**Background**
Semiconductor plants send single 150 mm wafers to each other for dicing, inspection and assembly. Each wafer is taped to a standard steel film frame. We need a hinged, reusable shipper for one such frame, for carrying it between plants and storing it in a clean room. Operators in gloves load and empty it at an earthed bench.

**Goals**
- Hold the frame in any attitude and touch only the frame and the back of the tape.
- Let the frame shift by no more than 1.5 mm from centre, and leave at least 5 mm free above the wafer.
- Open at least 110° for loading from above, without tools, at 20 N or less. Last 200 openings.
- Stay shut under a 30 g shock when bagged and packed in foam.
- Keep out dust; an airtight seal is not needed.
- Stack securely, with ten loaded shippers in 160 mm of height.

**Constraints**
- Film frame: 212 mm over its flats, 228 mm over the round, 194 mm bore, 1.2 mm thick, 87 g. Some lines use frames up to 2.5 mm thick; taking these is desirable.
- Wafer: 150 mm across, 0.675 mm thick, about 28 g, on 0.1 mm tape.
- Shut size: at most 290 x 290 x 25 mm, to suit existing bags and boxes.
- Empty mass: at most 150 g.
- Load on the lowest shipper in a stack: 25 N, with nothing touching the wafer.
- Surface resistance: 1e5 to 1e9 ohms a square.
- Transport and storage: -20 to 55 °C.
- Cleaning: deionised water and dilute isopropanol.
- Volume: 30,000 a year.
- Cost: at most EUR 3.00 each, including tooling spread over two years.

---

Heights count from the bench under the base, and plan sizes from the frame's centre.

## What a taped wafer asks of its box

**1. Work out the loads first.** Frame and wafer weigh 87 + 28 = 115 g, or 1.1 N. That is what must be held down when the shipper is upside down. At 30 g the contents pull with 0.115 x 30 x 9.81 = 34 N. A lid of about 60 g adds 18 N, so the closure must hold about 52 N. A stack puts 25 N on the lowest lid, about 6 N on each corner.

**2. Clamp the steel and support the tape.** A ledge under the frame alone would be simpler, but at 30 g the wafer would load the unsupported tape with 0.028 x 30 x 9.81 = 8 N. I use a floor level with the frame's underside, so that the tape lies on it. The lid presses only on the steel ring.

## Two thin shells

**3. Form both halves from 1.0 mm sheet.** Two footprints of about 63,000 mm² make 126 cm³, or about 120 g. Injection mouldings with a usual 1.5 mm wall would come to about 120 x 1.5 / 0.85 = 210 g, as the sheet thins to 0.85 mm; the limit is 150 g. They would also need two large steel moulds, paid for by only 60,000 shippers. Vacuum forming on aluminium tools suits the cost target.

**4. Use carbon-filled PP (PP ESD).** It drains static at 1e6 to 1e8 ohms a square, withstands the cleaning fluids and can be folded into a hinge. Conductive polystyrene forms easily, but its hinge would crack. One material also lets the halves be welded.

**5. Give each half its own tool.** One long sheet would save a weld. With two tools, the fit between the halves can be corrected on one of them, and a bad half does not scrap a good one. The price is a welded lap. Each tool touches the side that matters: the base's upper face and the lid's inside.

## A pocket that finds the frame

**6. Slope the pocket's walls.** The pocket is 214.4 mm wide at its foot, which leaves 1.2 mm beside each flat. The 1 mm blend at the foot starts 0.5 mm from a centred frame. The walls lean out by 20°, so a frame laid up to about 3 mm aside slides down into place.

**7. Leave room for fingertips.** Four diagonal channels, 17 mm wide and 2 mm deep, fall to 5 mm under the frame's rim. They run to 136 mm from the centre, 22 mm beyond the frame. The floor stands at 7.3 mm, so the wells stay 7.3 - 5 - 0.85 = 1.45 mm above the bench. Wells 10 mm deep, with the same clearance, would raise everything by 5 mm, to 25.85 mm, over the height limit. A ring channel joins the diagonals and lets air under the tape.

**8. Press where the ring is widest.** On the diagonals the steel is 17 mm wide, against 9 mm at the flats. Four arc ribs at a radius of 106.5 mm press there. Their undersides stand at 8.1 mm and the bare frame's top at 8.5 mm, so deck and floor spring by 0.4 mm. I estimate 5.8 N, five times the contents' weight.

**9. Raise the lid over the wafer.** The deck's underside is at 13.3 mm and the wafer's top at about 8.1 mm. That leaves only 5.2 mm, too little once the deck dips. A raised disc adds 2 mm.

## Shut against dust, open to a thumb

**10. Seal with nested walls.** Skirt and rim both have two tiers. The lower tier has 0.5 mm of play a side and guides the lid on. In the upper tier the rim is about 0.13 mm a side larger than the skirt and presses on it all round. The flanges meet and stop the travel, with 0.7 mm left above the rim.

**11. Catch only at the corners.** An undercut all round would be hard to strip from the tool and to open. Instead, a bead in each skirt corner drops into a groove in the rim, and the closure peels from one corner. The rear beads are about 21 mm long and overlap the rim above the groove by about 0.57 mm. Four such beads would hold about 97 N, but a lift at one front notch could take 30 N, over the limit of 20 N. The front beads are therefore shallower, about 16 mm long with 0.38 mm of overlap. If the forces fall in step with the overlap, the lift takes 30 x 0.38 / 0.57 = 20 N at most, and 97 x 20 / 30 = 65 N of hold is left against 52 N. If the hold also falls with the length of the front beads, only 65 x 16 / 21 = 50 N is left, just too little. Lift and hold fall together, and 52 N of hold costs 52 x 30 / 97 = 16 N of lift, so the front beads' depth must be corrected on samples to hold 52 N within a 20 N lift.

**12. Stagger the thumb notches.** The front flanges have half-round notches of 10 mm radius, at 94 mm either side on the lid and 66 mm on the base. At each notch a thumb finds one flange alone.

## A hinge that rests open

**13. Coin the hinge into the lid's tail.** The tail steps up, folds under and ends in a lap of 5 x 226 mm on the base's flange. The web is 0.25 mm thick and bends round a mean radius of 1.85 mm, so its length is π x 1.85 = 5.8 mm. It is coined flat, with the shipper open. Shutting it strains the skin by 0.125 / 1.85 = 6.8%.

## Stacks that bypass the wafer

**14. Let the shippers enter each other.** Feet standing on top of the lid would make ten shippers 10 x 20.85 = 209 mm high. Here four L-shaped bosses enter the hollow rim above and carry its corner seats, at a pitch of 20.85 - 7.45 = 13.4 mm. They have about 1.3 mm of play inside the outer wall. The load runs down skirt and rim. Four ridges stiffen the deck and stay 1.0 mm clear of the floor above.

## Making
- **Base:** vacuum formed into a hollow tool, then routed.
- **Lid:** vacuum formed over a raised tool, then routed with its tail flat.
- **Shape:** drafts are 1.5° on the upper tiers, 3° on the lower and 5° on most raised forms. Most edges are blended by 1 mm or more. Only the shallow corner catches are undercut.
- **Trim:** edges lie outside the closure, so their dust stays out.
- **Bought:** PP ESD sheet. The user supplies the film frame.

## Assembly
1. Lay both halves open in one nest and weld the lap ultrasonically.
2. Coin the web with a heated bar and fold it once while warm.
3. Wash, dry, inspect and bag the shell.
4. The user lays the frame in, tape down, folds the lid over and presses the rim shut.

## Check against the brief

| Target | Verdict |
|---|---|
| Touches only the frame and the tape's back | Met at rest: walls and ribs meet the steel, the floor lies under the tape; to be tested in a face-down shock, when the tape alone carries the wafer |
| Frame held in any attitude | To be tested; 5.8 N estimated against 1.1 N |
| Shift up to 1.5 mm | Met at rest: 0.5 mm each way to the blend; to be tested under shock, when the frame can climb the sloped walls |
| 5 mm above the wafer | Met: 7.2 mm, unloaded; the deck's dip under 25 N is to be measured and may be 2.2 mm at most |
| Opens 110° | Met: about 134° on a bench |
| Opens at 20 N | To be tested, with nothing to spare: about 10 N estimated, but up to twice that, 20 N, if lifted at one notch alone |
| 200 openings | To be tested, also at -20 °C |
| Shut at 30 g | To be tested; about 65 N estimated against 52 N, but perhaps only 50 N with the shorter front beads, which must then be deepened (step 11) |
| Dust | To be tested; nested walls, not airtight |
| Ten stacked in 160 mm | Height met: 20.85 + 9 x 13.4 = 141.5 mm; steadiness, with about 1.3 mm of play at the bosses, to be tested |
| Frames to 2.5 mm | Missed at 30 g if in steel: about 80 N against 65 N of hold; fit to be tested; see below |
| 290 x 290 x 25 mm | Met: 250 x 258 x 20.85 mm |
| 150 g | Met: about 120 g |
| 25 N stack | To be tested; the load path avoids the wafer |
| Resistance | To be tested after forming; the flat sheet has 1e6 to 1e8 ohms a square |
| -20 to 55 °C | To be tested; the cold hinge is the doubt and may need a tougher copolymer; PP also creeps at 55 °C, which may weaken clamp and grip |
| Cleaning fluids | Met by PP |
| EUR 3.00 | Not costed; thin sheet, aluminium tools and no loose fasteners serve it, but sheet, tools and each step must be priced before release |
| 30,000 a year | Not shown; cycle times must be worked out |

Weak spots still open:
- **Fit:** a 0.1% difference in shrinkage between the halves changes the grip by 229 / 2 x 0.001 = 0.115 mm a side, nearly all of it. The tools need correcting on samples.
- **Opening:** past 134° the rear bosses meet the bench and the hinge edge must lift. The lid does not lie flat beside a standing base.
- **Thick frames:** a 2.5 mm frame makes the middle of the floor sag by an estimated 0.8 mm, away from the tape. The finger wells clear the lid below by only 0.7 mm, so stacked shippers may touch lightly. In steel they weigh about 87 x 2.5 / 1.2 = 181 g, and at 30 g the closure must hold 0.209 x 30 x 9.81 + 18 = 80 N. With 65 N of hold at best, the lid would open. Deeper catches would take 80 x 30 / 97 = 25 N to lift, so these frames, which the brief calls desirable but does not require, need a separate band or latch.

design.py (build123d, millimetres) builds the pieces and their assembly, and ends with product, the parts list, where each made piece names the folder of its shop programs. Its other words: bodies: what moves as one, the first standing still; joins: how the copies of a body hold; joints: a tree, each at 0 in the pose drawn; after: joints that move first; holds_by: the pair that keeps a setting, or hand, or load; loose: taken away before the rest moves; lifted: off the floor for this move; flexible: thin and springy; stops: copies that meet at the end of a range; order: each copy with the way it comes from, and how far; show: about six seconds of the product at work; set: formed after fitting; prop: only held or worked on; flexes: a piece that bends as the hinge; carries: the load of its use; yearly: how many are made in a year; spec: the ratings, loads, sizes and flows of such a product.

FILE: design.py
"""Vacuum-formed clamshell shipper for one 150 mm wafer on a film frame."""
from build123d import *


SHEET = 1  # gauge
MATERIAL = "PP ESD"
WALL = 0.85  # the sheet after drawing, taken as even
BLEND, DRAFT = 1, 5  # of the formed edges and walls
PLATE, PLATE_T = 330, 15  # the plate that each form stands on, with a margin of 50 for the sheet to draw from

# Flanges, from the middle of the frame
WIDTH, FRONT, REAR = 250, 131, 117.5
FRONT_R, REAR_R, NECK_R = 15, 9, 2.5
NOTCH_R, LID_NOTCH_X, BASE_NOTCH_X = 10, 94, 66  # staggered, so that a thumb finds one flange alone

# Living hinge: the lid's sheet steps up into a flat tail, which is coined and folded under, so that it is relaxed when open
HINGE_L, TAIL_Y, TAIL_W, TAIL_H, FOLD_Y = 226, 119.5, 18, 3.1, 125
WEB = 0.25
LAP = 5
FOLD_R = (TAIL_H + WALL) / 2
FOLD_Z = WALL + FOLD_R

# Closure: the lid's skirt (inside sizes) is pressed over the base's rim, both in two tiers
MOUTH, SKIRT, CORNER_AT = 232, 229, 97  # skirt, rim, well and bosses share their corners' centres
STEP_Z, RIM_Z, DECK_Z = 3.5, 12.6, 13.3
MOUTH_DRAFT, SKIRT_DRAFT = 3, 1.5
LEAD_R = 1.5  # the skirt's mouth and the rim's top lead each other on
MOUTH_PLAY, GRIP = 0.5, 0.15  # a side; the rim's upper tier is larger than the skirt and presses on it all round, against dust
# A bead in each corner of the skirt snaps into a groove in the rim, in place of an undercut all round
SNAP_Z, SNAP_R, SNAP_DEPTH = 9.7, 2, 0.6  # the depth counts from the tier's foot
FRONT_SNAP_DEPTH = 0.4  # shallower in the two front corners, so that one thumb can lift either
SNAP_BEND, SNAP_ARC = 20, 90  # the bead is flatter than the corner, and so runs out at both ends

# Lid, inside sizes
DISC_D, DISC_H = 193, 2
RIB_R, RIB_W, RIB_ARC = 106.5, 10, 32
PRELOAD = 0.4  # of the ribs on the thinnest frame; deck and floor are the spring
RIDGE_AT, RIDGE_L, RIDGE_W, RIDGE_Z = 108.5, 98, 7, 18
BOSS_END, BOSS_Z, END_R = 83, 20, 3

# Standard film frame 150 in steel; taped frames to 2.5 thick spring deck and floor further
FRAME_D, FRAME_FLATS, FRAME_BORE, FRAME_T = 228, 212, 194, 1.2
VEE_X, STEP_X, NOTCH_Y, NOTCH_ANGLE = 60.4, -63.5, 90, 60  # the standard's places

# Base, upper face
FLOOR_Z = 7.3  # leaves 7 of headroom over a taped wafer
WELL, WELL_R = 218.4, 8  # width at the floor in the corners, and the blend from there to the pocket
POCKET, LEAD_IN = FRAME_FLATS + 2.4, 20  # takes the flats of a film frame 150, which slide down its walls
SEAT_AT, SEAT_END, SEAT_H, SEAT_R = 102, 80, 1, 4  # the next shipper's bosses enter the rim's hollow and carry these seats
PAD_D, RING_D, CHANNEL_W, CHANNEL_L, CHANNEL_H = 120, 140, 17, 272, 2
FINGER_AT, FINGER_H, RAMP = 109, 5, 20  # under the frame the channels fall into finger wells
FLOOR_R = 2.5

OPEN, LIFT = 112, 60  # the lid's angle and the frame's rise for unloading


def outline(notch_x, back=FOLD_Y):
    """Trim line of a flange, with two thumb notches in front and the hinge's neck behind."""
    with BuildSketch() as plan:
        with Locations((0, -FRONT)):
            Rectangle(WIDTH, FRONT + REAR, align=(Align.CENTER, Align.MIN))
            Rectangle(HINGE_L, FRONT + back, align=(Align.CENTER, Align.MIN))
        for width, y, radius in ((WIDTH, -FRONT, FRONT_R), (WIDTH, REAR, REAR_R), (HINGE_L, REAR, NECK_R)):
            fillet([plan.vertices().sort_by_distance((x, y))[0] for x in (-width / 2, width / 2)], radius)
        with Locations((-notch_x, -FRONT), (notch_x, -FRONT)):
            Circle(NOTCH_R, mode=Mode.SUBTRACT)
    return plan.sketch


def walls(part):
    """The upright faces of a part, before they have their draft."""
    return part.faces(Select.LAST).filter_by(lambda f: abs(f.normal_at().Z) < 0.01)


def plug(lower, upper, top_z):
    """The two-tier block on its plate, from which both halves start."""
    with BuildPart() as bead:
        with BuildSketch(Plane.XZ.rotated((0, 0, -SNAP_ARC / 2))):
            with Locations((SNAP_BEND + SNAP_R, SNAP_Z)):
                Circle(SNAP_R)
        revolve(axis=Axis.Z, revolution_arc=SNAP_ARC)
    with BuildPart() as block:
        with BuildSketch(Plane.XY.offset(WALL)):
            Rectangle(PLATE, PLATE)
        extrude(amount=-PLATE_T)
        with BuildSketch(Plane.XY.offset(WALL)):
            RectangleRounded(lower, lower, lower / 2 - CORNER_AT)
        extrude(amount=STEP_Z - WALL, taper=MOUTH_DRAFT)
        top = block.faces().sort_by(Axis.Z)[-1]
        extrude(top, amount=(top.bounding_box().size.X - upper) / 2, taper=45)
        top = block.faces().sort_by(Axis.Z)[-1]
        extrude(top, amount=top_z - top.center().Z, taper=SKIRT_DRAFT)
        # Corner snaps
        corner = Vector(CORNER_AT, CORNER_AT).length + upper / 2 - CORNER_AT
        for depth, start in ((SNAP_DEPTH, 45), (FRONT_SNAP_DEPTH, 225)):
            with PolarLocations(corner - depth - SNAP_BEND, 2, start, 180):
                add(bead.part, mode=Mode.SUBTRACT)
    return block.part


def formed_edges(form):
    """All level edges but the plate's own."""
    return form.edges().filter_by(lambda e: e.bounding_box().size.Z < 0.01 and max(map(abs, e.center())) < PLATE / 2 - 1)


def foot_edges(room, top_z):
    """The edges where a room's walls meet its floor."""
    sides = room.faces().filter_by(lambda f: f.bounding_box().max.Z > top_z - 0.01)
    return sides.edges().filter_by(lambda e: e.bounding_box().max.Z < top_z - 0.01)


def lid_form():
    """The solid on which the inside of the lid lies."""
    deck = Plane.XY.offset(DECK_Z)
    with BuildPart() as form:
        add(plug(MOUTH, SKIRT, DECK_Z))
        # Headroom over the wafer
        with BuildSketch(deck):
            Circle(DISC_D / 2)
        extrude(amount=DISC_H, taper=DRAFT)
        # Ridges, which stiffen the deck
        with BuildSketch(deck):
            with PolarLocations(RIDGE_AT, 4):
                RectangleRounded(RIDGE_W, RIDGE_L, END_R)
        extrude(amount=RIDGE_Z - DECK_Z, taper=DRAFT)
        # Stacking bosses, in line with the ridges
        with BuildSketch(deck) as bosses:
            for size, mode in ((2 * RIDGE_AT + RIDGE_W, Mode.ADD), (2 * RIDGE_AT - RIDGE_W, Mode.SUBTRACT)):
                RectangleRounded(size, size, size / 2 - CORNER_AT, mode=mode)
            with PolarLocations(0, 2, angular_range=180):
                Rectangle(WIDTH, 2 * BOSS_END, mode=Mode.SUBTRACT)
            fillet([v for v in bosses.vertices() if min(abs(v.X), abs(v.Y)) < BOSS_END + END_R], END_R)
        extrude(amount=BOSS_Z - DECK_Z, taper=DRAFT)
        # Arc ribs, which press on the frame
        with BuildSketch(deck):
            with PolarLocations(0, 4, 45):
                SlotArc(Edge.make_circle(RIB_R, start_angle=-RIB_ARC / 2, end_angle=RIB_ARC / 2), RIB_W)
        extrude(amount=FLOOR_Z + FRAME_T - PRELOAD - DECK_Z, mode=Mode.SUBTRACT)
        draft(walls(form), deck, DRAFT)
        # Step for the hinge's tail
        with BuildSketch(Plane.XY.offset(WALL)):
            with Locations((0, TAIL_Y + TAIL_W / 2)):
                SlotOverall(WIDTH, TAIL_W)
        extrude(amount=TAIL_H, taper=DRAFT)
        mouth = formed_edges(form).group_by(Axis.Z)[0].filter_by_position(Axis.Y, -FRONT, REAR)
        fillet([e for e in formed_edges(form) if e not in mouth], BLEND)
        fillet(mouth, LEAD_R)
    return form.part


def well():
    """The room inside the base's rim, less an L-shaped seat in each corner."""
    floor = Plane.XY.offset(FLOOR_Z)
    with BuildPart() as seats:
        with BuildSketch(floor):
            Rectangle(PLATE, PLATE)
        extrude(amount=-PLATE_T)
        with BuildSketch(floor) as plan:
            Rectangle(WIDTH, WIDTH)
            Rectangle(2 * SEAT_AT, 2 * SEAT_AT, mode=Mode.SUBTRACT)
            with PolarLocations(0, 2, angular_range=180):
                Rectangle(WIDTH, 2 * SEAT_END, mode=Mode.SUBTRACT)
            fillet(plan.vertices(), SEAT_R)
        extrude(amount=SEAT_H, taper=45)
        fillet(formed_edges(seats), LEAD_R)
    with BuildPart() as room:
        with BuildSketch(floor) as plan:
            RectangleRounded(WELL, WELL, WELL / 2 - CORNER_AT)
            # Along the frame's flats the walls come in to the pocket's width
            with PolarLocations(POCKET / 2 + WELL_R, 4):
                SlotOverall(2 * SEAT_END - WELL_R, 2 * WELL_R, rotation=90, mode=Mode.SUBTRACT)
            fillet([v for v in plan.vertices() if max(map(abs, v)) > WELL / 2 - 0.01 and min(abs(v.X), abs(v.Y)) < SEAT_END], WELL_R)
        extrude(amount=RIM_Z - FLOOR_Z)
        draft(walls(room), floor, -LEAD_IN)
        add(seats.part, mode=Mode.SUBTRACT)
        fillet(foot_edges(room, RIM_Z), BLEND)
    return room.part


def channels():
    """Ring and diagonal channels between the middle pad and the four sector pads, with a finger well at each end."""
    floor = Plane.XY.offset(FLOOR_Z)
    with BuildPart() as bed:
        with BuildSketch(floor.offset(-FINGER_H)):
            Rectangle(2 * PLATE, 2 * PLATE)
        extrude(amount=-PLATE_T)
        with BuildSketch(floor.offset(-FINGER_H)):
            Rectangle(2 * FINGER_AT, 2 * FINGER_AT, rotation=45)
        extrude(amount=FINGER_H - CHANNEL_H, taper=90 - RAMP)
        fillet(formed_edges(bed), FLOOR_R)
    with BuildPart() as room:
        with BuildSketch(floor) as plan:
            with PolarLocations(0, 2, 45, 180):
                SlotOverall(CHANNEL_L, CHANNEL_W)
            Circle(RING_D / 2)
            fillet(plan.vertices().sort_by_distance((0, 0))[:8], FLOOR_R)
            Circle(PAD_D / 2, mode=Mode.SUBTRACT)
        extrude(amount=-FINGER_H)
        draft(walls(room), floor, -DRAFT)
        add(bed.part, mode=Mode.SUBTRACT)
        fillet(foot_edges(room, FLOOR_Z), BLEND)
    return room.part


def base_form():
    """The solid whose skin is the upper face of the base."""
    with BuildPart() as form:
        add(plug(MOUTH - 2 * MOUTH_PLAY, SKIRT + 2 * GRIP, RIM_Z))
        fillet(formed_edges(form).filter_by_position(Axis.Z, 0, 2 * STEP_Z), BLEND)
        add(well(), mode=Mode.SUBTRACT)
        fillet(form.faces().sort_by(Axis.Z)[-1].edges(), LEAD_R)
        add(channels(), mode=Mode.SUBTRACT)
        on_floor = formed_edges(form).filter_by_position(Axis.Z, FLOOR_Z - 0.01, FLOOR_Z + 0.01)
        fillet(on_floor.filter_by(lambda e: max(map(abs, e.center())) < SEAT_AT - BLEND), BLEND)
    return form.part


def formed_lid(back):
    """The lid as it is trimmed, with its tail still flat."""
    form = lid_form()
    with BuildPart() as lid:
        add(form)
        offset(amount=WALL)
        add(form, mode=Mode.SUBTRACT)
        extrude(outline(LID_NOTCH_X, back), amount=2 * DECK_Z, dir=(0, 0, 1), mode=Mode.INTERSECT)
    return lid.part


def make_lid():
    with BuildPart() as lid:
        add(formed_lid(FOLD_Y))
        # The tail, folded under into the lap
        with BuildSketch(Plane.YZ):
            with Locations((FOLD_Y, FOLD_Z)):
                Circle(FOLD_R)
                Rectangle(LAP, 2 * FOLD_R, align=(Align.MAX, Align.CENTER), mode=Mode.SUBTRACT)
            with Locations((FOLD_Y, WALL)):
                Rectangle(LAP, WALL, align=(Align.MAX, Align.MIN))
        extrude(amount=HINGE_L / 2, both=True)
        # Coined web
        with Locations((0, FOLD_Y, FOLD_Z)):
            Cylinder(FOLD_R - WEB, WIDTH, rotation=(0, 90, 0), mode=Mode.SUBTRACT)
    return lid.part


def make_base():
    form = base_form()
    with BuildPart() as base:
        add(form)
        offset(amount=-WALL, mode=Mode.SUBTRACT)
        extrude(outline(BASE_NOTCH_X), amount=DECK_Z, dir=(0, 0, 1), mode=Mode.INTERSECT)
    return base.part


def make_film_frame():
    with BuildPart() as frame:
        with BuildSketch():
            Circle(FRAME_D / 2)
            Rectangle(FRAME_FLATS, FRAME_FLATS, mode=Mode.INTERSECT)
            Circle(FRAME_BORE / 2, mode=Mode.SUBTRACT)
            # Locating notches: a vee and a step
            flank = Vector(FRAME_D / 4, 0).rotate(Axis.Z, NOTCH_ANGLE)
            for x, opening in ((VEE_X, NOTCH_ANGLE), (STEP_X, 2 * NOTCH_ANGLE)):
                with Locations((x, NOTCH_Y)):
                    Polygon((0, 0), flank, flank.rotate(Axis.Z, opening), align=None, mode=Mode.SUBTRACT)
        extrude(amount=FRAME_T)
    return frame.part


if __name__ == "__main__":
    assembly = Compound(children=[
        Location((0, 0, 0)) * make_base(),  # Base-1
        Location((0, 0, 0)) * make_lid(),  # Lid-1
        Location((0, 0, FLOOR_Z)) * make_film_frame(),  # Film frame-1
    ])

product = {
    "name": "Vacuum-formed flex frame wafer shipper, 150 mm",
    "yearly": 30000,
    "pieces": {
        "Base": {"folder": "base", "material": MATERIAL, "finish": "black plastic", "flexible": True},
        "Lid": {"folder": "lid", "material": MATERIAL, "finish": "black plastic", "flexible": True, "set": True},  # its tail is coined and folded after welding
        "Film frame": {"bought": "film frame 150", "material": "stainless steel 420", "finish": "stainless steel", "grams": 87, "prop": True},  # the user's
    },
    "bodies": {"base": ["Base-1"], "lid": ["Lid-1"], "frame": ["Film frame-1"]},
    "joins": [
        ["Lid-1", "Base-1", "weld"],
        ["Lid-1", "Base-1", "snap"],  # the four corner beads, a catch that the user opens
    ],
    "joints": [
        # The snaps hold it shut; it is lifted only past about 135, where the lid meets the bench
        {"name": "open", "type": "hinge", "on": "base", "moves": "lid", "at": [0, FOLD_Y, FOLD_Z], "axis": [-1, 0, 0],
         "range": [0, 180], "flexes": "Lid-1", "holds_by": ["Lid-1", "Base-1"], "lifted": True},
        {"name": "unload", "type": "slide", "on": "base", "moves": "frame", "at": [0, 0, FLOOR_Z], "axis": [0, 0, 1],
         "range": [0, LIFT], "after": {"open": OPEN}, "loose": True},
    ],
    "stops": [{"joint": "open", "at": 0, "between": ["Lid-1", "Base-1"]}, {"joint": "unload", "at": 0, "between": ["Film frame-1", "Base-1"]}],
    # The shell is welded open and empty; the user lays the frame in and folds the lid over
    "order": [
        {"put": ["Base-1"]},
        {"put": ["Film frame-1"], "from": [0, 0, 1], "travel": 20},
        {"put": ["Lid-1"], "from": [0, 0, 1], "travel": 25},
    ],
    "show": [
        {"move": {"open": OPEN}, "seconds": 1.8},
        {"move": {"unload": LIFT}, "seconds": 1.2},
        {"move": {"unload": 0}, "seconds": 1.2},
        {"move": {"open": 0}, "seconds": 1.8},
    ],
    "carries": [{"on": ["Lid-1"], "newtons": 25}],  # a stack of ten loaded shippers
    "spec": {
        "size": [WIDTH, FRONT + FOLD_Y + FOLD_R, BOSS_Z + WALL], "grams": 120, "wafer": 150, "range_c": [-20, 55], "celsius": [-20, 55],
        "mates": [["Film frame-1", "film frame 150"], ["Base-1", "frame pocket 150", [0, 0, FLOOR_Z], [0, 0, 1]]],
    },
}
